Hi Marta, machine builders keep asking us for a small air-driven rotary actuator to swing a light finger or flap on test and assembly rigs. They want any angle up to 240 degrees with both ends settable, speed control on the unit, and a 24 V signal at each end (their inputs draw 5 to 40 mA). I'd plan for 20,000 a year. It's a mid-priced product: cost matters, but it mustn't leak or stick.

It has to give 0.32 N m at 0.5 MPa and 0.46 at 0.7, start at 0.15, and survive a 1.05 MPa proof test. A quarter turn takes 0.03 to 0.3 s. The shaft carries 14.7 N sideways at the middle of its flat and 9.8 N end-on, and the stops take 0.25 mJ; customers stop anything heavier themselves. Shop air, 5 to 60 °C. Keep it under 150 g and within 80 mm behind the mounting face, leads aside. The rigs leave a 45 mm square round the shaft, except on the air side, where fittings may reach 50 mm from the axis.

The mounting is fixed by their existing plates: a 12 mm h9 pilot 4 mm high, and six M3 threads on a 29 mm circle with 5 mm of thread for them to use. The shaft is 5 mm g6, ends 17 mm in front of the face, and has a flat 10 mm long and 0.5 mm deep. Air comes through 4 mm tube from their five-port valve. We're a pneumatics maker with our own machine shop and moulding presses, but we don't braze or weld, and this will be put together by hand at the bench.

---

**1. One blade instead of a rack**

The torque asks for about 780 mm³ of displacement per radian, with some margin for seal drag. A rack and pinion with a 16 mm piston (201 mm²) needs a 3.9 mm pitch radius, so 240 degrees takes 16 mm of stroke. Toothed length plus stroke is then 33 mm. Two 5 mm piston heads and two 3 mm end caps make 49 mm, which is over the 45 mm square. Two vanes would double the torque, but each would have less than 180 degrees to move in.

A single vane in a round chamber fits. The chamber is 23 mm across and 14 mm long, on an 8.4 mm hub:

- Torque at 0.5 MPa: 0.5 × 14 × (11.5² − 4.2²)/2 = 401 N mm, or 0.39 N m after the 2 mm corner radii.
- Greased seals take an estimated 0.07 N m, which leaves 0.32.

Three modules stack on one axis: vane body 20 mm, angle adjuster 18 mm, switch unit 29 mm.

**2. Closing the chamber inside the bolt circle**

The 29 mm circle leaves 1.3 mm between the chamber and the 3.4 mm holes in the rear half. A 1 mm O-ring needs about that much for its groove alone. The halves therefore close metal on metal at the end of a 25 mm spigot, 2.5 mm high. Anaerobic sealant fills the fit round it.

Both halves are turned from 6061-T6 bar. The chamber, seal bore and bearing seat are cut in one chucking, so they share an axis. At proof pressure the ends are pushed apart by 1.05 × π/4 × 23² = 436 N. Three body screws carry 145 N each during the leak test; the adjuster's three long screws join them later.

**3. The blade and its rubber**

Milling shaft and blade from one piece would need bar over 19 mm across for an 8.4 mm hub, and we can't braze. So a 1.9 mm stainless blade is stamped, ground and pressed cold into a half-moon seat in the hub, 0.04 mm tight. At 0.7 MPa its root sees 0.7 × 14 × 7.3²/2 = 261 N mm on a section 9.3 mm wide, or 47 MPa.

Nitrile is moulded over the blade and both hub ends. Its lip stands 0.18 mm into the wall. An acetal stopper with its own nitrile frame divides the chamber between the ports. Its 45-degree flanks would end the bare swing at 270 degrees.

**4. Bearings that carry the air as well as the load**

Two 5 × 8 × 2 mm ball bearings stand 21.6 mm apart.

- The side load acts 10.3 mm in front of the front bearing, which takes 14.7 × 31.9/21.6 = 22 N.
- Air pushes on the vane and hub too. With the vane opposite the stopper that is 0.7 × 15.7 × 14 = 154 N, about half on each bearing.

The front bearing can therefore see about 100 N, mostly from air, which must be checked against its static rating and life. The 304 shaft is not the limit: the side load bends it to 14.7 × 10.3/12.3 = 12 MPa at that bearing, against a yield of 205 MPa or more.

**5. Stops that slide**

Letting the vane land on the stopper would fix the angle. Instead, a hardened steel lever on the rear shaft lands on two hardened blocks. Each block is bolted through a curved slot and moves 120 degrees, so both ends can be set. A rubber plug stands 0.4 mm proud of the lever's arm and takes the blow before steel meets steel.

The lever is clamped on the flat by two M2 bolts, over a seat 3.2 × 3 mm. At 0.16 N m the bolts give 2 × 160/(0.2 × 2) = 800 N, or 83 MPa. Peak torque adds 460 × 6/(3.2 × 3²) = 96 MPa at one edge. That total of about 180 MPa is why the shaft is cold-drawn bar. The other edge then lifts, and the blow isn't counted, so the clamp's grip has still to be worked out.

The adjuster ring is die-cast A380. Its slots, lugs and notches come from the die, and it holds no air.

**6. Finding the ends without contact**

Two-wire reed switches, rated 5 to 40 mA, work straight into the host's 24 V inputs. A non-magnetic joint extends the shaft and carries a 3 × 5 mm magnet. Each switch sits in a moulded PBT block that slides round a drum and clamps through an all-round slot. The slot is the gap between two covers, so no mould has to form it as an undercut. Glass-filled PBT softens only near 200 °C, but its creep under the screws at 60 °C is to be tested.

**7. Air and speed**

Bought elbow speed controllers screw into M3 ports 25 degrees either side of the stopper's centre and take 4 mm tube. A quarter turn in 0.03 s moves 783 × 1.57/0.03 = 41,000 mm³/s. Through a 1.2 mm passage that is 36 m/s, so the passage doesn't choke it. The controller's own valve might, so its rated flow needs comparing.

**Making**

- Turned: both body halves, shaft, joint. The shaft's hub, seal lands, shoulders and journals are ground between centres.
- Investment cast and hardened 42CrMo4: lever, stop blocks.
- Injection moulded: stopper, covers, switch blocks, magnet lever.
- Moulded nitrile: vane seal, stopper seal, lever plug.
- Stamped: vane, back-up rings, block retainers.
- Sawn: switch clamps from an extruded profile, lever retainer from square bar.
- Sintered: slot nuts.
- Die-cast: adjuster ring.
- Headed and rolled: the six M3 screws with small heads.
- Bought: bearings, O-rings, magnet, reed switches, controllers, standard screws, cable tie.

**Assembly and service**

1. Press a bearing into each half and add the back-up rings.
2. Put O-rings on the moulded vane shaft, grease it and place it in the rear half.
3. Stretch the seal over the stopper, grease it and seat it between the ports.
4. Put sealant round the outside of the spigot, close the front half and tighten three screws to 0.8 N m. Once cured, test at 1.05 MPa and for starting at 0.15.
5. Clamp on the lever with its plug, then add the joint.
6. Bolt the blocks into the ring, fit the ring, set the angle and tighten the blocks to 1.1 N m.
7. Fit the magnet lever and base cover.
8. Slide on the switch blocks, close the end cover and set the switches.
9. Screw in the controllers, turn their elbows to the rear, then tie the two 0.5 m leads.

To change the angle, shut off the air and take the switch unit off by its three screws, first sliding aside any switch block that covers one. That is slower than an outside adjustment, but the stops can't be knocked out of place.

**Check against the brief**

- Any angle to 240 degrees, both ends settable: met, as each block moves 120 degrees.
- Torque 0.32 and 0.46 N m: to be tested. The ideal 0.39 and 0.55 less estimated drag just reaches them; if drag proves higher, the chamber must be longer.
- Start at 0.15 MPa without sticking: to be tested. There is 0.12 N m against 0.07 of drag, and only with grease.
- Quarter turn in 0.03 to 0.3 s, set by a needle at each port: to be tested.
- Side load 14.7 N and end load 9.8 N: to be tested, because air loads the small bearings far more than the payload does.
- Stops, 0.25 mJ: to be tested. At 0.3 s per quarter turn, with twice the mean speed at the end, this allows 4.6 × 10⁻⁶ kg m². At 0.03 s it allows a hundredth of that, and the 6.1 g hub alone has ½ × 0.0061 × 0.0042² = 5.4 × 10⁻⁸ kg m². At full speed even the bare shaft can therefore bring more than 0.25 mJ. That stays open: the lever's plug must be enlarged to take it and the stops' life there proved, or the buyer asked for a slower limit. Swung loads need outside stops.
- Proof at 1.05 MPa, without leaks: to be tested on every unit.
- 5 to 60 °C: to be tested, with starting at 5 °C the likely limit.
- Length 80 mm: met, 70.5 mm to the ends of the switch lamps.
- 45 mm square: met, 38.6 mm wide including the controllers as set.
- Air side 50 mm: met, 41 mm with the needles open. The elbows point to the rear; pointing forward, they would pass the mounting face by 1 to 2 mm and meet a wide plate.
- Mass under 150 g: met on the estimate of 133 g, to be weighed.
- Shaft and tube: met, 5 mm g6, 17 mm out, flat 10 × 0.5 mm, 4 mm tube.
- M3 threads: 5 mm not assured. The screws from behind end just 5 mm from the face, so they must be shortened by their tolerance.
- Pilot 12 mm h9: met. The front body's drawing asks for 12 h9 itself, 11.957 to 12.000 mm, and the pilot is gauged to that. Turned to 11.98 ± 0.0215 mm, it could end 0.0015 mm over the limit.
- Signal at each end: to be tested. A switch stays on over an estimated 110 degrees of shaft, 55 either side of its place, so on swings under about 60 degrees it must be set off its end to go out before the other end. On longer swings it comes on 55 degrees early unless it is set past the end.
- No brazing or welding, bench assembly: met.
- Mid-range cost at 20,000 a year: not costed; the pieces must be priced before release.

design.py (build123d, millimetres) builds the pieces and their assembly, and ends with product, the parts list, where each made piece names the folder of its shop programs. Its other words: bodies: what moves as one, the first standing still; joins: how the copies of a body hold; joints: a tree, each at 0 in the pose drawn; after: joints that move first; holds_by: the pair that keeps a setting, or hand, or load; stops: copies that meet at the end of a range; cables: drawn only; order: each copy with the way it comes from, and how far; show: about six seconds of the product at work; stands: false if it is held, hung or bolted down; mounted: what a wall, door or bench holds; bends: pressed aside as the other moves; yearly: how many are made in a year; spec: the ratings, loads, sizes and flows of such a product; drives: what moves each axis; tools: tool points with their payload; tolerances: datums, sizes and fits that matter, by piece. Part 1 of 2:

FILE: design.py
"""Pneumatic single-vane rotary actuator, 34 mm frame, with angle adjuster, switch unit and two speed controllers.

Coaxial pieces have Z along the shaft, toward its output end, and X toward the ports.
Levels named Z_... count from the mounting face; angles count about the shaft from midway between the ports.
"""

from math import atan2, cos, degrees, radians, sin, tan

from build123d import *


# Vane body
BODY_D, BODY_L, SEAM = 34, 20, 10
PILOT_D, PILOT_H = 12, 4  # pilot boss 12 h9
REAR_BOSS_H = 1.5
BOLT_R, BOLT_HOLE = 14.5, 3.4  # mounting face: six M3 on a 29 circle
RING_SCREW_AT, BODY_SCREW_AT = (0, 120, 240), (60, 180, 300)
NOTCH_W, NOTCH_DEPTH, NOTCH_R = 7, 3.6, 15
EDGE, LEAD_IN, SEAM_EDGE = 0.5, 0.3, 0.15
# The split: an unbroken spigot inside the screw holes. Its end closes metal on metal; anaerobic sealant fills the fit round it.
STEP_D, STEP_H, STEP_PLAY, SEAM_GAP = 25, 2.5, 0.02, 0.1
STEP_LEAD, STEP_TAPER, BORE_EASE = 0.4, 0.1, 0.05  # lead-ins; a deeper one in the bore would let air past the lip
CAVITY_D, CAVITY_L, CAVITY_CORNER, FRONT_WALL = 23, 14, 2, 2.4  # 3.7 cm3 over 270 degrees
Z_PORT, PORT_ANGLE, PORT_SEAT_R, PORT_SEAT_D = -15, 25, 16.6, 7  # ports M3 x 0.5
PORT_THREAD_L, PORT_DRILL_L, ORIFICE_D = 3.25, 4.05, 1.2
Z_CAVITY = -FRONT_WALL - CAVITY_L / 2
REAR_WALL = BODY_L - FRONT_WALL - CAVITY_L
M2, M2_5, M3 = 2, 2.5, 3
PITCH = {M2: 0.4, M2_5: 0.45, M3: 0.5}

# Shaft, its seals and bearings
SHAFT_D, SHAFT_FIT, SHAFT_OUT, FLAT_L, FLAT_DEPTH = 5, 0.01, 13, 10, 0.5  # output shaft 5 g6
REAR_OUT, REAR_FLAT_L = 9, 6
HUB_D, LAND_D, END_PLAY, CENTRE_D = 8.4, 6.1, 0.05, 1.6
SEAL_BORE, GLAND_L, O_RING_D, O_RING_CORD = 8.2, 1.4, 6, 1.2  # O-ring 6 x 1.2
MOUTH_W, MOUTH_L = 0.2, 0.35  # cone at the seal bore's mouth: lead-in for the O-ring, seat for the collar
FRONT_COLLAR, REAR_COLLAR = 1.4, 0.8  # rubber collars beyond both ends of the hub
COLLAR_SQUEEZE, COLLAR_LAND, COLLAR_RELIEF = 0.12, 0.15, 0.15
BACKUP_D, BACKUP_BORE, BACKUP_T = 8.1, 6.25, 0.3
BEARING_D, BEARING_W, BEARING_PRESS, INNER_RING_D = 8, 2, 0.01, 5.9  # bearing MR85 in an N7 seat
RELIEF_D, RELIEF_L, LIP_D = 7, 0.15, 5.4
BEARING_SEAT_R = (BEARING_D - BEARING_PRESS) / 2
FRONT_SEAT = FRONT_COLLAR + GLAND_L + BACKUP_T
REAR_SEAT = REAR_COLLAR + GLAND_L + BACKUP_T
FLAT_X = SHAFT_D / 2 - FLAT_DEPTH
Z_TIP, Z_REAR_TIP = PILOT_H + SHAFT_OUT, -BODY_L - REAR_OUT

# Vane and stopper
CORE_T, CORE_R, CORE_L, CORE_CORNER, CORE_NOTCH = 1.9, 9.6, 10, 1, 2.6
KEYSEAT_D, KEYSEAT_DEPTH, CORE_PRESS = CORE_L, 3.2, 0.04  # the core is tight between the seat's flanks
KEYSEAT_W = CORE_T - CORE_PRESS
LIP_T, LIP_ROUND, SQUEEZE = 1.2, 0.5, 0.18
VANE_T, VANE_INSET, PANEL_T, PANEL_INSET = 4, 0.9, 3.6, 2.3
PAD_D, PAD_R, PAD_T = 3, 7.2, 4.6  # the vane's own bumper
BODY_SWING = 270
PEG_R, PEG_D, PEG_L, POCKET_D, POCKET_DEPTH = 7.7, 3.85, 1.4, 4, 1.6
STOPPER_L, STOPPER_W, STOPPER_NOSE, STOPPER_PLAY = 12.2, 7.8, 4.7, 0.1
STOPPER_SEAL_T, GROOVE_W, GROOVE_IN, GROOVE_OUT, PEG_RING_D = 1.1, 1.6, 5.7, 10.1, 5.8
SEAL_WINDOW = STOPPER_L - 0.1  # the seal grips the stopper's drafted ends
CORING_Y, CORING_W, CORING_FLOOR, CORINGS = 2.2, 1.4, 9.7, ((-3.8, 1.6), (0, 3.8), (3.8, 1.6))

# Special screws with small heads
HEAD_D, SOCKET_AF, SOCKET_DEPTH, ROLLED_D = 5, 2.5, 1.5, 2.68
BODY_SCREW_HEAD, RING_SCREW_HEAD, RING_SCREW_THREAD = 3, 2.4, 10
FREE_THREAD = 5  # left to the user in each mounting hole

# Angle adjuster
ADJUSTER_L, RIM_GAP, RING_DRAFT = 18, 0.1, 0.5  # draft on the outside
LUG_W, LUG_H, RING_HOLE = 6.7, 3.4, 3.2
HEAD_NOTCH_W, HEAD_NOTCH_DEPTH, TAB_NOTCH_DEPTH = 6, 3, 3.5
RING_BORE_R, BORE_DRAFT, WEB_AT, WEB_T, WEB_HOLE = 11.6, 1.5, 11.4, 2.4, 6.8
COVER_THREAD_L, COVER_DRILL_L = 5.6, 6.6
SWING, VANE_AT = 240, 135
STOP_R, STOP_SLOT_W, STOP_AT, STOP_TRAVEL = 8.3, 3.2, 28, 120
BLOCK_IN_R, BLOCK_OUT_R, BLOCK_SPAN, BLOCK_H = 5.6, 11.5, 46, 4.6
FINGER_R, FINGER_H, FINGER_RELIEF_D = 9.2, 10.9, 3.4
WASHER_D, WASHER_T = 6.3, 1.2  # block retainer
Z_LEVER, LEVER_BACK, FORK_T = -24.5, 1.7, 4  # the clamp bolts pull through the middle of the seat on the rear flat
ARM_W, ARM_T, ARM_R, ARM_RAMP = 4, 5.7, 11.3, 5.8
FORK_W, FORK_FRONT, FORK_GAP, FORK_SLOT, FORK_RELIEF = 12.4, 4, 0.5, 5.1, 2.6  # the cast legs end clear of the retainer, which grips the shaft
CLAMP_BOLT_Y, RETAINER_T, LEG_HOLE = 4.3, 3.5, 2.2
BUMPER_R, BUMPER_NECK, BUMPER_HEAD, BUMPER_FACE, BUMPER_PROUD = 10, 1.7, 2.4, 1.9, 0.4
BUMPER_ROOM, BUMPER_SINK, BUMPER_THROAT = 2.9, 1, 1.4
Z_JOINT, JOINT_HEAD_D, JOINT_HEAD_L, JOINT_BORE, JOINT_SCREW_Z = -26.4, 9, 4.4, 5.03, -1.5
JOINT_D, JOINT_SHOULDER, TAIL_D, TAIL_L, TAIL_FLAT_X, TAIL_FLAT_L = 6, 18.9, 4, 7, 1.5, 6
JOINT_SCREW_L, MAGNET_SCREW_L = 2.5, 5
FIRST_END = 180 - SWING / 2
Z_RING, Z_WEB, Z_COVER = -BODY_L, -BODY_L - WEB_AT, -BODY_L - ADJUSTER_L

# Switch unit
UNIT_L, FLANGE_T, FLANGE_WALL, FLANGE_RIM, COVER_DRAFT = 29, 4, 1.8, 1.6, 0.5
TAB_W, TAB_IN_R, COVER_HOLE, COVER_NOTCH_DEPTH = 6.7, 11.9, 2.8, 2.3
DRUM_D, DRUM_WALL, BOLT_ROOM, BOLT_ROOM_R = 18.5, 1.6, 0.6, 11.4  # wall and room for the block bolts' heads
Z_SLOT, SLOT_W = -58.6, 3.8  # between the two covers, open all round
Z_FLOOR, FLOOR_T = -54.1, 1.2  # the drum's floor, between magnet and nuts
POST_D, Z_POST, POST_WALL, BOSS_D, BOSS_PILOT = 9.2, -59.6, 1.5, 4.8, 1.75
COVER_AT = BODY_SCREW_AT[0]
TABS_AT = [a - COVER_AT for a in BODY_SCREW_AT]
CAP_T, CAP_GROOVE, CAP_WALL, CAP_HUB_D, CAP_HUB_L, CAP_PLAY = 3.3, 0.25, 1.5, 7.2, 2.5, 0.1
CAP_RECESS_D, CAP_RECESS_DEPTH, CAP_HOLE = 4.6, 2, 2.4
Z_CAP = Z_COVER - UNIT_L + CAP_T
MAGNET_D, MAGNET_L, MAGNET_R, MAGNET_POCKET = 3, 5, 4.4, 3.1
MAGNET_LEVER_L, MAGNET_HUB_D, MAGNET_BOSS_D, MAGNET_BACK, MAGNET_BORE = 7, 7, 5.2, 6.5, 4.1
Z_HOLDER, HOLDER_L, HOLDER_NEAR, HOLDER_FAR, HOLDER_FOOT, HOLDER_WALL = -42.1, 21.4, 4.7, -8.7, 9.5, 1.4
NEAR_LEAN, HOLDER_DRAFT = 7, 1
Z_CLAMP_SCREW, Z_SLOT_SCREW, RECESS_D, RECESS_X = -46.5, -58, 5.5, 14.9
SWITCH_X, SWITCH_Y, SWITCH_D, SWITCH_L = 12, -4.8, 4, 24.5  # the part in the channel
LAMP_W, LAMP_FROM, LAMP_TO, LAMP_H, LAMP_RAMP = 2.9, 16.4, 27, 5.2, 1.5
CLAMP_L, CLAMP_HALF, CLAMP_BOTTOM, CLAMP_TOP, CLAMP_HEEL, CLAMP_TOE, CLAMP_PLAY = 6, 2.6, 9.45, 12.7, 13.3, -4.1, 0.15
HEEL_W, WEDGE_LEAD = 1, 0.6
HOLLOW_L, HOLLOW_W, HOLLOW_ROOF = 3.6, 4, 15  # coring between the screws
NUT_L, NUT_W, NUT_BACK, KEY_L, KEY_FOOT, KEY_PLAY = 7.4, 4.6, 4.9, 3.3, 5.8, 0.08
SWITCH_LAG = degrees(atan2(-SWITCH_Y, SWITCH_X))
HOLDER_A_AT = 32
HOLDER_B_AT = HOLDER_A_AT + SWING - 2 * SWITCH_LAG
MAGNET_LEAD = HOLDER_A_AT - SWITCH_LAG - FIRST_END
Z_SWITCH = Z_HOLDER - HOLDER_WALL
Z_MAGNET_LEVER = Z_JOINT - JOINT_SHOULDER - MAGNET_LEVER_L

# Speed controllers, from the port's seat outward; without their check valve, O-rings and grip ring
GASKET_D, GASKET_T, STUD_L, STEM_D, AIR_D = 6.8, 0.6, 2.5, 4.6, 1.2
ELBOW_D, ELBOW_FOOT_D, ELBOW_STEP, ELBOW_TOP, ELBOW_AXIS = 7, 6.6, 3.1, 12, 7.5
COLLAR_D, HEX_FROM, HEX_TO, HEX_AF = 6.8, 12.6, 15, 5
SOCKET_D, SOCKET_FROM, SOCKET_TO, GUIDE_TO, BUTTON_FROM, BUTTON_TO, TUBE_D = 9.2, 4.5, 13.3, 13.8, 14.5, 16.1, 4.1  # takes 4 mm tube
NECK_W, NECK_H, NECK_SIDE, NECK_TOP = 5, 6.5, 3.4, 1.8
PLATE_W, PLATE_H, PLATE_AT, PLATE_DEPTH = 4, 2.4, 6.6, 0.1
SLEEVE_D, SLEEVE_FROM, GUIDE_D, GUIDE_FROM, GUIDE_PRESS = 5.4, 10.5, 7, 11.5, 0.02
VALVE_SEAT, VALVE_ROOM_D, VALVE_ROOM_TO, NEEDLE_TRAVEL, NEEDLE_PITCH = 3.5, 3.2, 9, 2.5, 0.25
NEEDLE_TIP_D, NEEDLE_D, NEEDLE_CONE, NEEDLE_THREAD_FROM = 0.6, 1.5, 2.7, 11.6
LOCK_AT, LOCK_D, LOCK_T, LOCK_HUB_D, LOCK_HUB_T = 17.8, 5.3, 1.2, 3, 0.7
KNOB_AT, KNOB_D, KNOB_L = 20.6, 4.3, 3.8
SWIVELS = (164, 175)  # elbows to the rear, clear of the user's plate

# Switch leads, 0.5 m each, coiled behind the unit under one tie
LEAD_D, CORE_D, CORE_OUT = 3.4, 1.1, 4
TIE_AT, TIE_TURN, TIE_R, TIE_T, TIE_W = (-117, 12, 15), 161, 6.5, 1, 2.5
COIL_A = [(-80.5, -1, 28.5), (-92, 3, 25.5), (-103, 8.5, 22), (-114.5, 13.5, 19.5), (-127, 16.5, 18), (-139.5, 15, 15), (-149.5, 9, 11.5),
          (-156, -1, 9.5), (-154.5, -13, 8.5), (-146.5, -22.5, 8.5), (-135.5, -29.5, 8), (-124, -33.5, 6.5), (-112, -33.5, 3.5), (-101.5, -27, 2),
          (-96, -15.5, 2), (-97.5, -3.5, 4), (-103, 8, 7), (-112, 15.5, 11.5), (-124.5, 15, 12.5), (-134, 7, 12), (-138, -4.5, 13), (-133, -15.5, 12),
          (-121.5, -18, 11), (-112.5, -10, 13), (-112.5, 1.5, 16), (-121, 10, 17.5), (-131.5, 14.5, 14.5), (-141.5, 14, 9.5), (-148, 5, 10),
          (-145.5, -6, 15), (-138, -14.5, 20), (-127, -20, 24), (-115, -21.5, 26), (-102.5, -20, 27), (-92, -13.5, 25), (-91, -2.5, 21.5),
          (-100, 5.5, 19), (-112, 9, 19), (-123.5, 13, 21), (-135, 18, 23.5)]
COIL_B = [(-80.5, 11.5, 13.5), (-93, 10.5, 14), (-105, 9.5, 12), (-117.5, 10, 10.5), (-130, 10.5, 8.5), (-142.5, 8.5, 6.5), (-153.5, 3.5, 4),
          (-159, -7, 3), (-154.5, -17.5, 2), (-144.5, -25.5, 2), (-134, -32.5, 2.5), (-123, -38, 3.5), (-110.5, -38.5, 5), (-101.5, -31, 6),
          (-99, -19, 5), (-100.5, -6.5, 2.5), (-104, 5, 3.5), (-112, 12.5, 9), (-124, 14.5, 9), (-135, 11, 4), (-141, 0.5, 2), (-140.5, -12, 2),
          (-133.5, -22.5, 2.5), (-123, -29, 4), (-111, -30.5, 6.5), (-100.5, -25, 9.5), (-96.5, -13.5, 11.5), (-100.5, -2.5, 14.5), (-110, 5.5, 16),
          (-120.5, 11, 14), (-131, 6, 10.5), (-136, -5, 7), (-135.5, -17, 6), (-128, -27, 7.5), (-116.5, -28, 8), (-107.5, -19, 7.5), (-105, -7, 8.5),
          (-107, 5, 13), (-115, 15, 16), (-126, 20.5, 18.5), (-137.5, 22.5, 23)]


def slope(angle):
    return tan(radians(angle))


def polar(r, angle):
    return r * cos(radians(angle)), r * sin(radians(angle))


def outline(points, plane=Plane.XY):
    """A closed sketch through (u, v) points; a third number rounds that corner."""
    area = sum(a[0] * b[1] - a[1] * b[0] for a, b in zip(points, points[1:] + points[:1]))
    with BuildSketch(plane) as sketch:
        Polygon(*[p[:2] for p in (points if area > 0 else points[::-1])], align=None)
        for u, v, radius in (p for p in points if len(p) == 3):
            fillet(sketch.vertices().sort_by_distance((u, v, 0))[0], radius)
    return sketch.sketch


def section(points):
    """Half a section, as (radius, z), to revolve about Z."""
    return outline(points, Plane.XZ)


def notches(width, centre_r, angles, z):
    """Round-ended notches that open outward."""
    with BuildSketch(Plane.XY.offset(z)) as sketch:
        for angle in angles:
            with Locations(polar(centre_r + width / 2, angle)):
                SlotCenterToCenter(width, width, rotation=angle)
    return sketch.sketch


def sector(inner, outer, span, z=0):
    """A piece of a ring, centred on X."""
    with BuildSketch(Plane.XY.offset(z)) as sketch:
        Circle(outer)
        Circle(inner, mode=Mode.SUBTRACT)
        Polygon((0, 0), polar(2 * outer, -span / 2), polar(2 * outer, span / 2), align=None, mode=Mode.INTERSECT)
    return sketch.sketch


def radial(r, angle, z):
    """A plane that faces outward from the shaft, with its x along the shaft."""
    return Plane(origin=(*polar(r, angle), z), x_dir=(0, 0, 1), z_dir=(*polar(1, angle), 0))


# ---------------------------------------------------------------- vane body


def half_inside(mouth, floor, seat, end):
    """Cavity, seal bore, bearing seat and lip of a body half, from the split outward."""
    way = 1 if floor > mouth else -1
    seat_r, shoulder = BEARING_SEAT_R, floor + way * (seat + BEARING_W)
    return [(CAVITY_D / 2 + BORE_EASE, mouth), (CAVITY_D / 2, mouth + way * LEAD_IN), (CAVITY_D / 2, floor, CAVITY_CORNER),
            (SEAL_BORE / 2 + MOUTH_W, floor), (SEAL_BORE / 2, floor + way * MOUTH_L),
            (SEAL_BORE / 2, floor + way * seat), (seat_r, floor + way * (seat + LEAD_IN)),
            (seat_r, shoulder), (RELIEF_D / 2, shoulder), (RELIEF_D / 2, shoulder + way * RELIEF_L),
            (LIP_D / 2, shoulder + way * RELIEF_L), (LIP_D / 2, end)]


R = BODY_D / 2
FRONT_INSIDE = [(STEP_D / 2 + STEP_TAPER, -SEAM), (STEP_D / 2, STEP_LEAD - SEAM), (STEP_D / 2, STEP_H - SEAM),
                *half_inside(STEP_H - SEAM, -FRONT_WALL, FRONT_SEAT, PILOT_H)]
FRONT_FACE = [(PILOT_D / 2 - LEAD_IN, PILOT_H), (PILOT_D / 2, PILOT_H - LEAD_IN), (PILOT_D / 2, 0), (R - EDGE, 0), (R, -EDGE)]
FRONT_RIM = [(R, SEAM_EDGE - SEAM), (R - SEAM_EDGE, -SEAM)]
SPIGOT_R, SPIGOT_TOP, SHOULDER = (STEP_D - STEP_PLAY) / 2, BODY_L - SEAM + STEP_H, BODY_L - SEAM - SEAM_GAP
REAR_INSIDE = half_inside(SPIGOT_TOP, REAR_WALL, REAR_SEAT, -REAR_BOSS_H)
REAR_FACE = [(PILOT_D / 2 - LEAD_IN, -REAR_BOSS_H), (PILOT_D / 2, LEAD_IN - REAR_BOSS_H), (PILOT_D / 2, 0), (R - LEAD_IN, 0), (R, LEAD_IN)]
REAR_RIM = [(R, SHOULDER - SEAM_EDGE), (R - SEAM_EDGE, SHOULDER), (SPIGOT_R, SHOULDER), (SPIGOT_R, SPIGOT_TOP - STEP_LEAD), (SPIGOT_R - STEP_TAPER, SPIGOT_TOP)]
PEG_AXIS = Axis((PEG_R, 0, 0), (0, 0, 1))


def peg_pocket(floor, way):
    """Half the pocket for a peg of the stopper. Its lead-in runs on through the cavity's corner."""
    r = PEG_R + POCKET_D / 2
    return section([(x, floor + way * depth) for x, depth in (
        (PEG_R, -LEAD_IN), (r + 2 * LEAD_IN, -LEAD_IN), (r, LEAD_IN), (r, POCKET_DEPTH), (PEG_R, POCKET_DEPTH))])


def make_front_body():
    """Origin on the mounting face."""
    with BuildPart() as part:
        revolve(section(FRONT_INSIDE + FRONT_FACE + FRONT_RIM), Axis.Z)
        with PolarLocations(BOLT_R, 6):
            Cylinder(M3 / 2, 2 * BODY_L, mode=Mode.SUBTRACT)
            Cone(M3 / 2, M3 / 2 + LEAD_IN, LEAD_IN, align=(Align.CENTER, Align.CENTER, Align.MAX), mode=Mode.SUBTRACT)
        revolve(peg_pocket(-FRONT_WALL, 1), PEG_AXIS, mode=Mode.SUBTRACT)
    return part.part


def make_rear_body():
    """Origin on the rear face."""
    with BuildPart() as part:
        revolve(section(REAR_INSIDE + REAR_FACE + REAR_RIM), Axis.Z)
        with PolarLocations(BOLT_R, 6):
            Cylinder(BOLT_HOLE / 2, 2 * BODY_L, mode=Mode.SUBTRACT)
        extrude(notches(NOTCH_W, NOTCH_R, RING_SCREW_AT + BODY_SCREW_AT, 0), NOTCH_DEPTH, mode=Mode.SUBTRACT)
        revolve(peg_pocket(REAR_WALL, -1), PEG_AXIS, mode=Mode.SUBTRACT)
        with Locations(*[radial(PORT_SEAT_R, side * PORT_ANGLE, BODY_L + Z_PORT) for side in (1, -1)]):
            Cylinder(PORT_SEAT_D / 2, 1, align=(Align.CENTER, Align.CENTER, Align.MIN), mode=Mode.SUBTRACT)
            for d, depth in ((M3, PORT_THREAD_L), (M3 - PITCH[M3], PORT_DRILL_L), (ORIFICE_D, PORT_SEAT_R - CORE_R)):
                Cylinder(d / 2, depth, align=(Align.CENTER, Align.CENTER, Align.MAX), mode=Mode.SUBTRACT)
    return part.part


HUB_END = CAVITY_L / 2  # the ground hub reaches both floors, so the stopper's seal runs on steel only


def shaft_end(shoulder, tip):
    """One end of the vane shaft, from its tip to the hub, measured from the middle of the vane."""
    return [(JOURNAL_R - LEAD_IN, tip), (JOURNAL_R, tip - LEAD_IN), (JOURNAL_R, shoulder), (INNER_RING_D / 2, shoulder), (LAND_D / 2, shoulder - LEAD_IN),
            (LAND_D / 2, HUB_END), (HUB_D / 2, HUB_END)]


JOURNAL_R = (SHAFT_D - SHAFT_FIT) / 2
FRONT_TIP, REAR_TIP = Z_TIP - Z_CAVITY, Z_CAVITY - Z_REAR_TIP
FRONT_SHOULDER, REAR_SHOULDER = HUB_END + FRONT_SEAT - END_PLAY, HUB_END + REAR_SEAT - END_PLAY
SHAFT_FRONT, SHAFT_REAR = shaft_end(FRONT_SHOULDER, FRONT_TIP), shaft_end(REAR_SHOULDER, REAR_TIP)


def vane_face(inset, corner, y=0):
    """The cavity's half section, drawn in by inset."""
    x, z = CAVITY_D / 2 - inset, CAVITY_L / 2 - inset
    return outline([(0, -z), (x, -z, corner), (x, z, corner), (0, z)], Plane.XZ.offset(y))


KEYSEAT_X = HUB_D / 2 - KEYSEAT_DEPTH + KEYSEAT_D / 2


def make_vane_shaft(centres=True):
    """Cold-drawn bar, which no heat softens. Origin in the middle of the hub; both flats and the half-moon seat for the vane face X."""
    point = CENTRE_D / 2 / slope(30) * centres
    with BuildPart() as part:
        revolve(section([(0, FRONT_TIP - point), (CENTRE_D / 2, FRONT_TIP), *SHAFT_FRONT, *[(r, -z) for r, z in SHAFT_REAR[::-1]],
                         (CENTRE_D / 2, -REAR_TIP), (0, point - REAR_TIP)]), Axis.Z)
        with Locations((KEYSEAT_X, 0, 0)):
            Cylinder(KEYSEAT_D / 2, KEYSEAT_W, rotation=(90, 0, 0), mode=Mode.SUBTRACT)
        for tip, length in ((FRONT_TIP, FLAT_L), (-REAR_TIP, REAR_FLAT_L)):
            with Locations((FLAT_X, 0, tip)):
                Box(1, SHAFT_D, 2 * length, align=(Align.MIN, Align.CENTER, Align.CENTER), mode=Mode.SUBTRACT)
    return part.part


def vane_blank():
    """The vane's outline: a half-moon root, and a notch through which the bumper's rubber runs."""
    with BuildSketch() as sketch:
        with Locations((KEYSEAT_X, 0)):
            Circle(KEYSEAT_D / 2)
            Rectangle(CORE_R - KEYSEAT_X, CORE_L, align=(Align.MIN, Align.CENTER))
        with Locations((CORE_R, 0)):
            Rectangle(CORE_L, CORE_L, align=(Align.MIN, Align.CENTER), mode=Mode.SUBTRACT)
            SlotCenterToCenter(2 * (CORE_R - PAD_R), CORE_NOTCH, mode=Mode.SUBTRACT)
        fillet(sketch.vertices().group_by(Axis.X)[-1], CORE_CORNER)
    return sketch.sketch


def make_vane():
    """The steel core, pressed cold into the finished hub and locked by the rubber. Origin on the shaft's axis."""
    with BuildPart() as part:
        extrude(Plane.XZ * vane_blank(), CORE_T / 2, both=True)
    return part.part


def collar_section(length, way):
    """A collar that carries the hub's diameter on into the mouth of the seal bore, so that no air passes round the hub's end."""
    crest, free, land_end = SEAL_BORE / 2 + COLLAR_SQUEEZE, SEAL_BORE / 2 - COLLAR_RELIEF, MOUTH_L + COLLAR_LAND
    return section([(r, way * (HUB_END + z)) for r, z in (
        (LAND_D / 2, 0), (HUB_D / 2, 0), (crest, MOUTH_L), (crest, land_end), (free, land_end + COLLAR_RELIEF), (free, length), (LAND_D / 2, length))])


def make_vane_seal(squeeze=SQUEEZE):
    """Nitrile of 70 Shore A, bonded round the vane core and on the hub's ends: a round lip on three sides, a frame, two panels, a bumper and two collars."""
    vane = make_vane()
    with BuildPart() as part:
        extrude(vane_face(-squeeze, CAVITY_CORNER + squeeze), LIP_T / 2, both=True)
        fillet([e for e in part.edges().filter_by(Plane.XZ) if e.center().X > 1], LIP_ROUND)
        extrude(vane_face(VANE_INSET, CAVITY_CORNER - VANE_INSET), VANE_T / 2, both=True)
        for side in (1, -1):
            extrude(vane_face(PANEL_INSET, 1, side * VANE_T / 2), (VANE_T - PANEL_T) / 2, both=True, mode=Mode.SUBTRACT)
        with Locations((PAD_R, 0, 0)):
            Cylinder(PAD_D / 2, PAD_T, rotation=(90, 0, 0))
        Cylinder(HUB_D / 2, 2 * HUB_END, mode=Mode.SUBTRACT)
        Cylinder(LAND_D / 2, BODY_L, mode=Mode.SUBTRACT)
        for length, way in ((FRONT_COLLAR, 1), (REAR_COLLAR, -1)):
            revolve(collar_section(length, way), Axis.Z)
        add(vane, mode=Mode.SUBTRACT)
    return part.part


def make_stopper():
    """Origin on the shaft's axis. Its flanks end the bare body's swing."""
    flank = (360 - BODY_SWING) / 2
    apex = PAD_T / 2 / sin(radians(flank))
    nose, shoulder, side, end = (STOPPER_NOSE - apex) * slope(flank), (PEG_R - apex) * slope(flank), STOPPER_W / 2, STOPPER_L / 2
    half = [(STOPPER_NOSE, nose), (PEG_R, shoulder), (PEG_R + shoulder - side, side), (CAVITY_D / 2, side - 0.1)]
    drop = PEG_R * slope(1)
    with BuildPart() as part:
        extrude(outline(half + [(x, -y) for x, y in half[::-1]]), end, both=True)
        extrude(outline([(0, end - drop), (PEG_R, end), (2 * PEG_R, end - drop), (2 * PEG_R, drop - end), (PEG_R, -end), (0, drop - end)], Plane.XZ),
                STOPPER_W, both=True, mode=Mode.INTERSECT)
        revolve(vane_face(STOPPER_PLAY, CAVITY_CORNER - STOPPER_PLAY), Axis.Z, mode=Mode.INTERSECT)
        for floor, way in ((GROOVE_IN, Align.MAX), (GROOVE_OUT, Align.MIN)):
            with Locations((floor, 0, 0)):
                Box(3, GROOVE_W, CAVITY_L, align=(way, Align.CENTER, Align.CENTER), mode=Mode.SUBTRACT)
        with BuildSketch(Plane.YZ.offset(CORING_FLOOR)):
            for z, length in CORINGS:
                with Locations((CORING_Y, z), (-CORING_Y, z)):
                    Rectangle(CORING_W - 0.1, length - 0.1)
        extrude(amount=STOPPER_NOSE - CORING_FLOOR, taper=-0.7, mode=Mode.SUBTRACT)
        r, top = PEG_D / 2, CAVITY_L / 2 + PEG_L
        for way in (1, -1):
            revolve(section([(PEG_R, way * (end - 0.5)), (PEG_R + r, way * (end - 0.5)), (PEG_R + r, way * (top - LEAD_IN)),
                             (PEG_R + r - LEAD_IN, way * top), (PEG_R, way * top)]), PEG_AXIS)
    return part.part


def make_stopper_seal():
    """A frame that lies in the stopper's grooves, with a ring round each peg. Its inner corners end where the hub's steel ends."""
    hub = [(HUB_D / 2 - SQUEEZE, HUB_END - SQUEEZE), (HUB_D / 2 + 2 * SQUEEZE, HUB_END + 2 * SQUEEZE), (0, HUB_END + 2 * SQUEEZE)]
    with BuildPart() as part:
        Box(BODY_D, STOPPER_SEAL_T, BODY_L, align=(Align.MIN, Align.CENTER, Align.CENTER))
        with Locations((PEG_R, 0, 0)):
            Cylinder(PEG_RING_D / 2, BODY_L)
        with Locations((GROOVE_IN, 0, 0)):
            Box(GROOVE_OUT - GROOVE_IN, STOPPER_W, SEAL_WINDOW, align=(Align.MIN, Align.CENTER, Align.CENTER), mode=Mode.SUBTRACT)
        with Locations((0, STOPPER_W + STOPPER_SEAL_T), (0, -STOPPER_W - STOPPER_SEAL_T)):
            Box(BODY_D, 2 * STOPPER_W + STOPPER_SEAL_T, SEAL_WINDOW, mode=Mode.SUBTRACT)
        revolve(vane_face(-SQUEEZE, CAVITY_CORNER + SQUEEZE), Axis.Z, mode=Mode.INTERSECT)
        revolve(section(hub + [(r, -z) for r, z in hub[::-1]]), Axis.Z, mode=Mode.SUBTRACT)
        with Locations((PEG_R, 0, 0)):
            Cylinder(PEG_D / 2, BODY_L, mode=Mode.SUBTRACT)
    return part.part


def make_backup_ring():
    with BuildPart() as part:
        with BuildSketch():
            Circle(BACKUP_D / 2)
            Circle(BACKUP_BORE / 2, mode=Mode.SUBTRACT)
        extrude(amount=BACKUP_T)
    return part.part


def make_bearing_inner():
    with BuildPart() as part:
        revolve(section([(SHAFT_D / 2, 0), (INNER_RING_D / 2, 0), (INNER_RING_D / 2, BEARING_W), (SHAFT_D / 2, BEARING_W)]), Axis.Z)
    return part.part


def make_bearing_outer():
    """The outer ring with its row of balls, which stand back from both faces."""
    ring, balls, r = RELIEF_D / 2 + 0.1, INNER_RING_D / 2 + 0.04, BEARING_D / 2
    half = [(balls, 0.3), (ring, 0.3), (ring, 0), (r - 0.1, 0), (r, 0.1)]
    with BuildPart() as part:
        revolve(section(half + [(u, BEARING_W - z) for u, z in half[::-1]]), Axis.Z)
    return part.part


def make_o_ring():
    with BuildPart() as part:
        Torus((O_RING_D + O_RING_CORD) / 2, O_RING_CORD / 2)
    return part.part


BODY_SCREW_L = BODY_L - NOTCH_DEPTH - FREE_THREAD
RING_SCREW_L = BODY_L + ADJUSTER_L - HEAD_NOTCH_DEPTH - FREE_THREAD
BODY_SCREW_THREAD = BODY_SCREW_L - 2 * PITCH[M3]


def small_head(height):
    return [(ROLLED_D / 2, -0.15), (ROLLED_D / 2 + 0.15, 0), (HEAD_D / 2, 0), (HEAD_D / 2, height - LEAD_IN), (HEAD_D / 2 - LEAD_IN, height), (0, height)]


def special_screw(length, thread, head):
    """M3 socket screw with a small head, which stays inside the body's outline."""
    with BuildPart() as part:
        revolve(section([(0, -length), (M3 / 2, -length), (M3 / 2, thread - length), (ROLLED_D / 2, thread - length), *small_head(head)]), Axis.Z)
        with BuildSketch(Plane.XY.offset(head)):
            RegularPolygon(SOCKET_AF / 2, 6, major_radius=False)
        extrude(amount=-SOCKET_DEPTH, mode=Mode.SUBTRACT)
    return part.part


def make_body_screw():
    return special_screw(BODY_SCREW_L, BODY_SCREW_THREAD, BODY_SCREW_HEAD)


def make_ring_screw():
    return special_screw(RING_SCREW_L, RING_SCREW_THREAD, RING_SCREW_HEAD)


# ---------------------------------------------------------------- angle adjuster

RING_L = ADJUSTER_L - RIM_GAP
RING_MOUTH_R = RING_BORE_R + WEB_AT * slope(BORE_DRAFT)


def stop_slots(z):
    """The two curved slots along which the stop blocks are set."""
    with BuildSketch(Plane.XY.offset(z)) as sketch:
        for side in (1, -1):
            with BuildLine(mode=Mode.PRIVATE) as path:
                CenterArc((0, 0), STOP_R, side * STOP_AT, side * STOP_TRAVEL)
            SlotArc(path.edges()[0], STOP_SLOT_W)
    return sketch.sketch


def make_stopper_ring(drilled=True):
    """Origin on the face that meets the vane body."""
    back = WEB_AT + WEB_T
    with BuildPart() as part:
        extrude(notches(LUG_W, NOTCH_R, RING_SCREW_AT, 0), LUG_H, taper=1)
        Cone(R, R - LUG_H * slope(1), LUG_H, align=(Align.CENTER, Align.CENTER, Align.MIN), mode=Mode.INTERSECT)
        Cone(RING_MOUTH_R, RING_MOUTH_R + LUG_H * slope(BORE_DRAFT), LUG_H, align=(Align.CENTER, Align.CENTER, Align.MIN), mode=Mode.SUBTRACT)
        revolve(section([(RING_MOUTH_R, 0), (R, 0), (R - RING_L * slope(RING_DRAFT), -RING_L),
                         (RING_BORE_R + (RING_L - back) * slope(BORE_DRAFT), -RING_L), (RING_BORE_R, -back), (WEB_HOLE / 2, -back),
                         (WEB_HOLE / 2 + WEB_T * slope(3), -WEB_AT), (RING_BORE_R, -WEB_AT)]), Axis.Z)
        extrude(stop_slots(-back), WEB_T, taper=-3, mode=Mode.SUBTRACT)
        for width, depth, angles in ((HEAD_NOTCH_W, HEAD_NOTCH_DEPTH, RING_SCREW_AT), (NOTCH_W, TAB_NOTCH_DEPTH, BODY_SCREW_AT)):
            extrude(notches(width - 0.1, BOLT_R - width / 2, angles, depth - ADJUSTER_L), -depth, taper=-1.5, mode=Mode.SUBTRACT)
        if drilled:
            with Locations(*[polar(BOLT_R, a) for a in RING_SCREW_AT]):
                Cylinder(RING_HOLE / 2, 2 * ADJUSTER_L, mode=Mode.SUBTRACT)
            with Locations(*[(*polar(BOLT_R, a), TAB_NOTCH_DEPTH - ADJUSTER_L) for a in BODY_SCREW_AT]):
                Cylinder(M2_5 / 2, 2 * COVER_THREAD_L, mode=Mode.SUBTRACT)
                Cylinder((M2_5 - PITCH[M2_5]) / 2, 2 * COVER_DRILL_L, mode=Mode.SUBTRACT)
    return part.part


FORK_BACK = FORK_GAP - SHAFT_D / 2
FLAT_END = Z_REAR_TIP + REAR_FLAT_L - Z_LEVER
FORK_FACE, ARM_FACE = FORK_T - LEVER_BACK, ARM_T - LEVER_BACK
BUMPER_Z, NECK_HALF = ARM_FACE - ARM_T / 2, ARM_W / 2 - BUMPER_SINK


def make_stop_lever(machined=True):
    """A fork that sits on the rear flat, against the flat's end, with its arm along X. Origin on the shaft's axis, between the clamp bolts.
    The bumper snaps into a keyhole from the arm's tip; its heads have room to bulge in two recesses."""
    half = [(FORK_BACK, FORK_W / 2), (FORK_FRONT, FORK_W / 2, LEAD_IN), (FORK_FRONT, ARM_W / 2, LEAD_IN), (R, ARM_W / 2)]
    side = [(FORK_BACK, -LEVER_BACK), (R, -LEVER_BACK), (R, ARM_FACE), (ARM_RAMP + ARM_T - FORK_T, ARM_FACE), (ARM_RAMP, FORK_FACE), (FORK_BACK, FORK_FACE)]
    with BuildPart() as part:
        extrude(outline(half + [(x, -y, *r) for x, y, *r in half[::-1]]), ARM_T, both=True)
        extrude(outline(side, Plane.XZ), FORK_W, both=True, mode=Mode.INTERSECT)
        Cylinder(ARM_R, 2 * ARM_T, mode=Mode.INTERSECT)
        with BuildSketch(Plane.XZ):
            with Locations((BUMPER_R, BUMPER_Z)):
                Circle(BUMPER_NECK / 2)
                Rectangle(ARM_W, BUMPER_THROAT, align=(Align.MIN, Align.CENTER))
        extrude(amount=ARM_W, both=True, mode=Mode.SUBTRACT)
        with BuildSketch(Plane.XZ.offset(ARM_W / 2), Plane.XZ.offset(-ARM_W / 2)):
            with Locations((BUMPER_R + ARM_W / 2, BUMPER_Z)):
                SlotCenterToCenter(ARM_W, BUMPER_ROOM)
        extrude(amount=BUMPER_SINK, both=True, mode=Mode.SUBTRACT)
        if machined:
            extrude(outline([(-SHAFT_D, -FORK_T), (FLAT_X, -FORK_T), (FLAT_X, FLAT_END), (FORK_RELIEF, FLAT_END), (FORK_RELIEF, FORK_T), (-SHAFT_D, FORK_T)], Plane.XZ),
                    FORK_SLOT / 2, both=True, mode=Mode.SUBTRACT)
            chamfer(part.edges().filter_by(Axis.Z).group_by(Axis.X)[0].sort_by(Axis.Y)[1:3], LEAD_IN)
            with Locations((0, CLAMP_BOLT_Y), (0, -CLAMP_BOLT_Y)):
                Cylinder(LEG_HOLE / 2, FORK_W, rotation=(0, 90, 0), mode=Mode.SUBTRACT)
    return part.part


def make_lever_retainer():
    """A tapped square bar across the fork, which two bolts draw onto the round of the shaft."""
    with BuildPart() as part:
        with BuildSketch():
            Rectangle(RETAINER_T, FORK_W)
            with Locations((0, CLAMP_BOLT_Y), (0, -CLAMP_BOLT_Y)):
                Circle(M2 / 2, mode=Mode.SUBTRACT)
        extrude(amount=RETAINER_T)
    return part.part


def make_bumper():
    """A button of 80 Shore A that stands proud on both sides of the lever's arm. It takes the blow; the air then presses steel on steel."""
    top = ARM_W / 2 + BUMPER_PROUD
    half = [(BUMPER_NECK / 2, NECK_HALF), (BUMPER_HEAD / 2, NECK_HALF), (BUMPER_FACE / 2, top), (0, top)]
    with BuildPart() as part:
        revolve(section([(r, -z) for r, z in half[::-1]] + half), Axis.Z)
    return part.part


def make_stop_block(drilled=True):
    """Origin on the shaft's axis, in the face that is clamped to the web. The finger's flanks lie flat on the lever's arm, out to its tip."""
    lean = FIRST_END - STOP_AT
    apex = ARM_W / 2 / sin(radians(lean))
    with BuildPart() as part:
        extrude(sector(FINGER_R, BLOCK_OUT_R, BLOCK_SPAN), FINGER_H)
        extrude(outline([(apex, 0), (R, (apex - R) * slope(lean)), (R, (R - apex) * slope(lean))]), FINGER_H, mode=Mode.INTERSECT)
        with Locations((STOP_R, 0)):
            Cylinder(FINGER_RELIEF_D / 2, 2 * FINGER_H, mode=Mode.SUBTRACT)
        extrude(sector(BLOCK_IN_R, BLOCK_OUT_R, BLOCK_SPAN), BLOCK_H)
        if drilled:
            with Locations((STOP_R, 0)):
                Cylinder(M3 / 2, 2 * FINGER_H, mode=Mode.SUBTRACT)
    return part.part


def make_block_retainer():
    """A thick disc that spans the slot under the bolt's head."""
    with BuildPart() as part:
        with BuildSketch():
            Circle(WASHER_D / 2)
            Circle(RING_HOLE / 2, mode=Mode.SUBTRACT)
        extrude(amount=WASHER_T)
    return part.part


JOINT_L = JOINT_SHOULDER + TAIL_L
JOINT_SCREWS_AT, TAIL_FLAT_AT = (0, 90), MAGNET_LEAD + 180
JOINT_INSIDE = [(JOINT_BORE / 2 + LEAD_IN, 0), (JOINT_BORE / 2, -LEAD_IN), (JOINT_BORE / 2, Z_REAR_TIP - Z_JOINT), (0, Z_REAR_TIP - Z_JOINT)]
JOINT_OUTSIDE = [(TAIL_D / 2 - LEAD_IN, -JOINT_L), (TAIL_D / 2, LEAD_IN - JOINT_L), (TAIL_D / 2, -JOINT_SHOULDER),
                 (JOINT_D / 2, -JOINT_SHOULDER), (JOINT_D / 2, -JOINT_HEAD_L),
                 (JOINT_HEAD_D / 2 - LEAD_IN, -JOINT_HEAD_L), (JOINT_HEAD_D / 2, LEAD_IN - JOINT_HEAD_L), (JOINT_HEAD_D / 2, 0)]


def make_joint():
    """Extends the rear shaft into the switch unit. Origin in the mouth of its bore."""
    with BuildPart() as part:
        revolve(section([*JOINT_INSIDE, (0, -JOINT_L), *JOINT_OUTSIDE]), Axis.Z)
        with Locations(*[radial(JOINT_HEAD_D / 2, a, JOINT_SCREW_Z) for a in JOINT_SCREWS_AT]):
            Cylinder(M2 / 2, JOINT_HEAD_D, mode=Mode.SUBTRACT)
        with Locations(radial(TAIL_FLAT_X, TAIL_FLAT_AT, -JOINT_L)):
            Box(2 * TAIL_FLAT_L, TAIL_D, 1, align=(Align.CENTER, Align.CENTER, Align.MIN), mode=Mode.SUBTRACT)
    return part.part


# ---------------------------------------------------------------- switch unit


def drum_r(z):
    """The drum's outer radius at a level of the stack."""
    return DRUM_D / 2 + (z - Z_COVER + FLANGE_T) * slope(COVER_DRAFT)


NUT_R = drum_r(Z_SLOT) - DRUM_WALL
DRUM_END, DRUM_FLOOR, POST_END, BOSS_END = (z - Z_COVER for z in (Z_SLOT + SLOT_W / 2, Z_FLOOR, Z_POST, Z_CAP))


def drum_room():
    """The room over the block bolts' heads, the magnet's room and the hollow of the post, in the base cover's own coordinates."""
    roof, hollow = DRUM_FLOOR + FLOOR_T, POST_D / 2 - POST_WALL
    return section([(0, 0), (BOLT_ROOM_R, 0), (BOLT_ROOM_R, -BOLT_ROOM), (drum_r(Z_COVER) - DRUM_WALL, -BOLT_ROOM),
                    (drum_r(Z_COVER + roof) - DRUM_WALL, roof, LEAD_IN), (hollow, roof, LEAD_IN), (hollow - 0.1, POST_END + POST_WALL, LEAD_IN), (0, POST_END + POST_WALL)])


def make_base_cover():
    """Flange and drum. The slot nuts run in the track between the drum's rim and the post, which carries the end cover.
    Origin on the face toward the adjuster, X through a tab."""
    floor, rim = FLANGE_WALL - FLANGE_T, drum_r(Z_COVER + DRUM_END)
    with BuildPart() as part:
        with BuildSketch():
            Circle(R - FLANGE_RIM)
            Circle(DRUM_D / 2, mode=Mode.SUBTRACT)
            add(notches(HEAD_NOTCH_W + 2 * FLANGE_RIM, BOLT_R, TABS_AT, 0), mode=Mode.SUBTRACT)
        coring = extrude(amount=floor, mode=Mode.PRIVATE)
        with BuildSketch():
            with PolarLocations(BOLT_R, 3):
                Rectangle(2 * (BOLT_R - TAB_IN_R), TAB_W)
        extrude(amount=TAB_NOTCH_DEPTH, taper=1)
        Cone(R - RIM_GAP, R - RIM_GAP - TAB_NOTCH_DEPTH * slope(1), TAB_NOTCH_DEPTH, align=(Align.CENTER, Align.CENTER, Align.MIN), mode=Mode.INTERSECT)
        revolve(section([(0, 0), (R - RIM_GAP, 0), (R - RIM_GAP - FLANGE_T * slope(1), -FLANGE_T), (DRUM_D / 2, -FLANGE_T), (rim, DRUM_END, LEAD_IN),
                         (NUT_R + LEAD_IN, DRUM_END), (NUT_R, DRUM_END + LEAD_IN), (NUT_R, DRUM_FLOOR), (POST_D / 2, DRUM_FLOOR, LEAD_IN),
                         (POST_D / 2 - 0.1, POST_END, EDGE), (BOSS_D / 2, POST_END, EDGE), (BOSS_D / 2, BOSS_END + LEAD_IN),
                         (BOSS_D / 2 - LEAD_IN, BOSS_END), (0, BOSS_END)]), Axis.Z)
        revolve(drum_room(), Axis.Z, mode=Mode.SUBTRACT)
        add(coring, mode=Mode.SUBTRACT)
        Cylinder(BOSS_PILOT / 2, 2 * UNIT_L, mode=Mode.SUBTRACT)
        extrude(notches(HEAD_NOTCH_W, BOLT_R, TABS_AT, -FLANGE_T), COVER_NOTCH_DEPTH, mode=Mode.SUBTRACT)
        with PolarLocations(BOLT_R, 3):
            Cylinder(COVER_HOLE / 2, 2 * FLANGE_T, mode=Mode.SUBTRACT)
    return part.part


CAP_RIM = Z_SLOT - SLOT_W / 2 - Z_CAP


def make_end_cover():
    """A cup whose rim is the slot's rear edge, with a seam line round it. Origin on the face that meets the base cover's boss."""
    socket, hub, floor, seat = (BOSS_D + CAP_PLAY) / 2, CAP_HUB_D / 2, CAP_WALL - CAP_T, CAP_RECESS_DEPTH - CAP_T
    r = lambda z: drum_r(Z_CAP + z)
    with BuildPart() as part:
        revolve(section([(CAP_HOLE / 2, 0), (socket, 0), (socket, CAP_HUB_L - LEAD_IN), (socket + LEAD_IN, CAP_HUB_L), (hub, CAP_HUB_L),
                         (hub + 0.05, floor, LEAD_IN), (NUT_R - 0.04, floor, LEAD_IN), (NUT_R + 0.01, CAP_RIM - LEAD_IN), (NUT_R + LEAD_IN, CAP_RIM),
                         (r(CAP_RIM), CAP_RIM, LEAD_IN), (r(CAP_GROOVE), CAP_GROOVE), (r(0) - CAP_GROOVE, 0), (r(-CAP_GROOVE), -CAP_GROOVE),
                         (r(-CAP_T), -CAP_T, EDGE), (CAP_RECESS_D / 2 + 0.05, -CAP_T), (CAP_RECESS_D / 2, seat), (CAP_HOLE / 2, seat)]), Axis.Z)
    return part.part


def make_magnet_lever(tapped=True):
    """Origin on its rear face, where the magnet is flush; the magnet lies on X, the set screw opposite."""
    with BuildPart() as part:
        for x, d in ((0, MAGNET_HUB_D), (MAGNET_R, MAGNET_BOSS_D)):
            with Locations((x, 0, 0)):
                Cone(d / 2 - MAGNET_LEVER_L * slope(1), d / 2, MAGNET_LEVER_L, align=(Align.CENTER, Align.CENTER, Align.MAX))
        with BuildSketch():
            Rectangle(MAGNET_BACK, 2.2 * M2, align=(Align.MAX, Align.CENTER))
        extrude(amount=-MAGNET_LEVER_L, taper=1)
        Cylinder(MAGNET_BORE / 2, 2 * MAGNET_LEVER_L, mode=Mode.SUBTRACT)
        with Locations((0, 0, -MAGNET_LEVER_L)):
            Cone(MAGNET_BORE / 2 + LEAD_IN, MAGNET_BORE / 2, LEAD_IN, align=(Align.CENTER, Align.CENTER, Align.MIN), mode=Mode.SUBTRACT)
        with Locations((MAGNET_R, 0, 0)):
            Cylinder(MAGNET_POCKET / 2, 2 * MAGNET_L, mode=Mode.SUBTRACT)
            Cone(MAGNET_POCKET / 2, MAGNET_POCKET / 2 + LEAD_IN, LEAD_IN, align=(Align.CENTER, Align.CENTER, Align.MAX), mode=Mode.SUBTRACT)
        if tapped:
            with Locations(radial(MAGNET_BACK, 180, -MAGNET_LEVER_L / 2)):
                Cylinder(M2 / 2, 2 * MAGNET_BACK, mode=Mode.SUBTRACT)
    return part.part


def make_magnet():
    with BuildPart() as part:
        Cylinder(MAGNET_D / 2, MAGNET_L, align=(Align.CENTER, Align.CENTER, Align.MIN))
        chamfer(part.edges().filter_by(GeomType.CIRCLE), 0.15)
    return part.part

def switch_block(hand):
    """A saddle on the drum, with a channel for the switch and a key that runs in the slot beside the nut.
    Origin on the shaft's axis, X through the screws."""
    near_x, far_x = (R**2 - HOLDER_NEAR**2) ** 0.5, (R**2 - HOLDER_FAR**2) ** 0.5
    lean, r, clamp_z = R * slope(HOLDER_DRAFT), SWITCH_D / 2, Z_CLAMP_SCREW - Z_HOLDER
    near = lambda x: (x, HOLDER_NEAR - (near_x - x) * slope(NEAR_LEAN))
    far = lambda x: (x, HOLDER_FAR + (far_x - x) * slope(2 * HOLDER_DRAFT))
    with BuildPart() as part:
        extrude(outline([near(R), far(R), far(HOLDER_FOOT), (HOLDER_FOOT, SWITCH_Y + r + 0.1), (R / 3, SWITCH_Y + r + 0.2), near(R / 3)]), -HOLDER_L)
        extrude(outline([(R, 0), (0, -lean), (0, lean - HOLDER_L), (R, -HOLDER_L)], Plane.XZ), R, both=True, mode=Mode.INTERSECT)
        revolve(section([(drum_r(Z_HOLDER), 0), (R - RIM_GAP, 0), (R - RIM_GAP, -HOLDER_L), (drum_r(Z_HOLDER - HOLDER_L), -HOLDER_L)]), Axis.Z, mode=Mode.INTERSECT)
        extrude(outline([(KEY_FOOT, NUT_W / 2 + KEY_PLAY), (HOLDER_FOOT, NUT_W / 2 + KEY_PLAY), near(HOLDER_FOOT), near(KEY_FOOT)], Plane.XY.offset(Z_SLOT - Z_HOLDER)),
                KEY_L / 2, both=True)
        with BuildSketch(Plane.XY.offset(-HOLDER_WALL)):
            with BuildLine():
                Polyline((SWITCH_X, SWITCH_Y + r), (R / 3, SWITCH_Y + r + 0.25), (R / 3, SWITCH_Y - r - 0.25), (SWITCH_X, SWITCH_Y - r))
                ThreePointArc((SWITCH_X, SWITCH_Y - r), (SWITCH_X + r, SWITCH_Y), (SWITCH_X, SWITCH_Y + r))
            make_face()
        extrude(amount=HOLDER_L, dir=(0, 0, -1), mode=Mode.SUBTRACT)
        with Locations((SWITCH_X, SWITCH_Y, LAMP_RAMP / 10 - HOLDER_WALL - LAMP_FROM)):
            Box(R, LAMP_W + 0.2, HOLDER_L, align=(Align.MIN, Align.CENTER, Align.MAX), mode=Mode.SUBTRACT)
        with BuildSketch(Plane.YZ.offset(CLAMP_HEEL)):
            with Locations((CLAMP_HALF + CLAMP_PLAY, clamp_z)):
                Rectangle(CLAMP_HALF + CLAMP_PLAY - SWITCH_Y, CLAMP_L + CLAMP_PLAY, align=(Align.MAX, Align.CENTER))
        extrude(amount=-R / 2, taper=-0.7, mode=Mode.SUBTRACT)
        with BuildSketch(Plane.YZ.offset(HOLLOW_ROOF)):
            with Locations((0.4, (Z_CLAMP_SCREW + Z_SLOT_SCREW) / 2 - Z_HOLDER - 0.4)):
                Rectangle(HOLLOW_W, HOLLOW_L)
        extrude(amount=-R / 2, taper=-0.7, mode=Mode.SUBTRACT)
        with Locations(*[radial(RECESS_X, 0, z - Z_HOLDER) for z in (Z_CLAMP_SCREW, Z_SLOT_SCREW)]):
            Cylinder(RECESS_D / 2, R, align=(Align.CENTER, Align.CENTER, Align.MIN), mode=Mode.SUBTRACT)
            Cylinder(COVER_HOLE / 2, R, mode=Mode.SUBTRACT)
        if hand < 0:
            mirror(about=Plane.XZ, mode=Mode.REPLACE)
    return part.part


def make_switch_block_a():
    return switch_block(1)


def make_switch_block_b():
    return switch_block(-1)


WEDGE = SWITCH_X - SWITCH_Y - SWITCH_D / 2 * 2**0.5
CLAMP_SECTION = [(CLAMP_BOTTOM, CLAMP_HALF), (CLAMP_HEEL, CLAMP_HALF), (CLAMP_HEEL, CLAMP_HALF - HEEL_W), (CLAMP_TOP, CLAMP_HALF - HEEL_W - 0.2),
                 (CLAMP_TOP, -CLAMP_HALF), (WEDGE - CLAMP_HALF, -CLAMP_HALF), (WEDGE + CLAMP_TOE, CLAMP_TOE), (CLAMP_BOTTOM, CLAMP_TOE)]


def make_switch_clamp():
    """Drawn up by its screw, it rocks on its heel and wedges the switch into the channel. Both ends of the wedge lead the switch in.
    Origin on the shaft's axis."""
    with BuildPart() as part:
        extrude(outline(CLAMP_SECTION), CLAMP_L / 2, both=True)
        with Locations(*[Location((SWITCH_X, SWITCH_Y, end * CLAMP_L / 2), (90 + 90 * end, 0, 0)) for end in (1, -1)]):
            Cone(SWITCH_D / 2 + WEDGE_LEAD, 0, SWITCH_D / 2 + WEDGE_LEAD, align=(Align.CENTER, Align.CENTER, Align.MIN), mode=Mode.SUBTRACT)
        with Locations(radial(CLAMP_TOP, 0, 0)):
            Cylinder(M2_5 / 2, R, mode=Mode.SUBTRACT)
    return part.part


def nut_section():
    with BuildSketch() as sketch:
        Circle(NUT_R)
        with Locations((NUT_BACK, 0)):
            Rectangle(NUT_R, NUT_W, align=(Align.MIN, Align.CENTER), mode=Mode.INTERSECT)
        fillet(sketch.vertices(), LEAD_IN)
    return sketch.sketch


def make_slot_nut():
    """Lies across the slot, inside the rims of both covers; the post and the drum's floor keep it there if its screw comes out. Origin on the shaft's axis."""
    with BuildPart() as part:
        extrude(nut_section(), NUT_L / 2, both=True)
        with Locations(radial(NUT_R, 0, 0)):
            Cylinder(M2_5 / 2, NUT_R, mode=Mode.SUBTRACT)
    return part.part


def make_reed_switch():
    """Origin at its tip; the lamp housing stands toward X."""
    with BuildPart() as part:
        Cylinder(SWITCH_D / 2, SWITCH_L, align=(Align.CENTER, Align.CENTER, Align.MAX))
        chamfer(part.edges().filter_by(GeomType.CIRCLE), 0.2)
        extrude(outline([(1, -LAMP_FROM), (LAMP_H - 1, -LAMP_FROM), (LAMP_H, -LAMP_FROM - LAMP_RAMP), (LAMP_H, -LAMP_TO, 0.4),
                         (SWITCH_D / 2, -LAMP_TO), (SWITCH_D / 2, 0.5 - SWITCH_L), (1, 0.5 - SWITCH_L)], Plane.XZ), LAMP_W / 2, both=True)
        with Locations(radial(LAMP_H, 0, -(LAMP_FROM + LAMP_TO) / 2)):
            Cylinder(0.7, 0.2, mode=Mode.SUBTRACT)
    return part.part


# ---------------------------------------------------------------- speed controller


def tube(bore, d, start, end, corner=None):
    """Half the section of a plain sleeve, its outer corners rounded if a radius is given."""
    corner = (corner,) if corner else ()
    return [(bore / 2, start), (d / 2, start, *corner), (d / 2, end, *corner), (bore / 2, end)]


def along_socket(points):
    """Half a section, as (radius, x), to revolve about the elbow's socket."""
    return outline([(x, ELBOW_AXIS + r, *corner) for r, x, *corner in points], Plane.XZ)


SOCKET_AXIS = Axis((0, 0, ELBOW_AXIS), (1, 0, 0))


def make_controller_stem():
    with BuildPart() as part:
        with BuildSketch(Plane.XY.offset(HEX_FROM)):
            RegularPolygon(HEX_AF / 2, 6, major_radius=False)
        extrude(amount=HEX_TO - HEX_FROM)
        revolve(section([(0, HEX_FROM), (HEX_AF, HEX_FROM), (HEX_AF, HEX_TO - 1.5), (HEX_AF / 2 - 0.1, HEX_TO), (0, HEX_TO)]), Axis.Z, mode=Mode.INTERSECT)
        revolve(section([(0, -STUD_L), (M3 / 2, -STUD_L), (M3 / 2, GASKET_T), (STEM_D / 2, GASKET_T), (STEM_D / 2, ELBOW_TOP),
                         (COLLAR_D / 2, ELBOW_TOP), (COLLAR_D / 2, HEX_FROM, 0.3), (0, HEX_FROM)]), Axis.Z)
        revolve(section([(0, -STUD_L), (AIR_D / 2, -STUD_L), (AIR_D / 2, VALVE_SEAT), (VALVE_ROOM_D / 2, VALVE_SEAT), (VALVE_ROOM_D / 2, VALVE_ROOM_TO),
                         (M2 / 2, VALVE_ROOM_TO), (M2 / 2, HEX_TO), (0, HEX_TO)]), Axis.Z, mode=Mode.SUBTRACT)
        revolve(along_socket(tube(0, NEEDLE_D, 0, STEM_D)), SOCKET_AXIS, mode=Mode.SUBTRACT)
    return part.part


def make_controller_gasket():
    with BuildPart() as part:
        revolve(section(tube(M3, GASKET_D, 0, GASKET_T)), Axis.Z)
    return part.part


def make_controller_elbow():
    """A sleeve with a sunk type plate on each side, a faceted neck and the tube's socket."""
    with BuildPart() as part:
        revolve(section([(0, GASKET_T), (ELBOW_FOOT_D / 2, GASKET_T), (ELBOW_FOOT_D / 2, ELBOW_STEP - 0.3), (ELBOW_D / 2, ELBOW_STEP),
                         (ELBOW_D / 2, ELBOW_TOP), (0, ELBOW_TOP)]), Axis.Z)
        with BuildSketch(Plane.XY.offset(PLATE_AT)):
            Circle(ELBOW_D)
            Circle(ELBOW_D / 2 - PLATE_DEPTH, mode=Mode.SUBTRACT)
            Rectangle(PLATE_W, 2 * ELBOW_D, mode=Mode.INTERSECT)
        extrude(amount=PLATE_H / 2, both=True, mode=Mode.SUBTRACT)
        neck = [(NECK_TOP / 2, -NECK_H / 2), (NECK_W / 2, -NECK_SIDE / 2), (NECK_W / 2, NECK_SIDE / 2), (NECK_TOP / 2, NECK_H / 2)]
        extrude(outline([(side * y, ELBOW_AXIS + side * z) for side in (1, -1) for y, z in neck], Plane.YZ), SOCKET_FROM)
        revolve(along_socket([(0, SOCKET_FROM), (SOCKET_D / 2, SOCKET_FROM, 0.8), (SOCKET_D / 2, SOCKET_TO), (0, SOCKET_TO)]), SOCKET_AXIS)
        revolve(along_socket([(0, 0), (NEEDLE_D / 2, 0), (NEEDLE_D / 2, SOCKET_FROM + 1), (TUBE_D / 2, SOCKET_FROM + 1), (TUBE_D / 2, SLEEVE_FROM),
                              (GUIDE_D / 2, SLEEVE_FROM), (GUIDE_D / 2, SOCKET_TO), (0, SOCKET_TO)]), SOCKET_AXIS, mode=Mode.SUBTRACT)
        Cylinder(STEM_D / 2, 2 * HEX_TO, mode=Mode.SUBTRACT)
    return part.part


def make_controller_guide():
    with BuildPart() as part:
        revolve(along_socket(tube(SLEEVE_D, SOCKET_D - 0.4, SOCKET_TO, GUIDE_TO)), SOCKET_AXIS)
        revolve(along_socket(tube(SLEEVE_D, GUIDE_D + GUIDE_PRESS, GUIDE_FROM, SOCKET_TO)), SOCKET_AXIS)
    return part.part
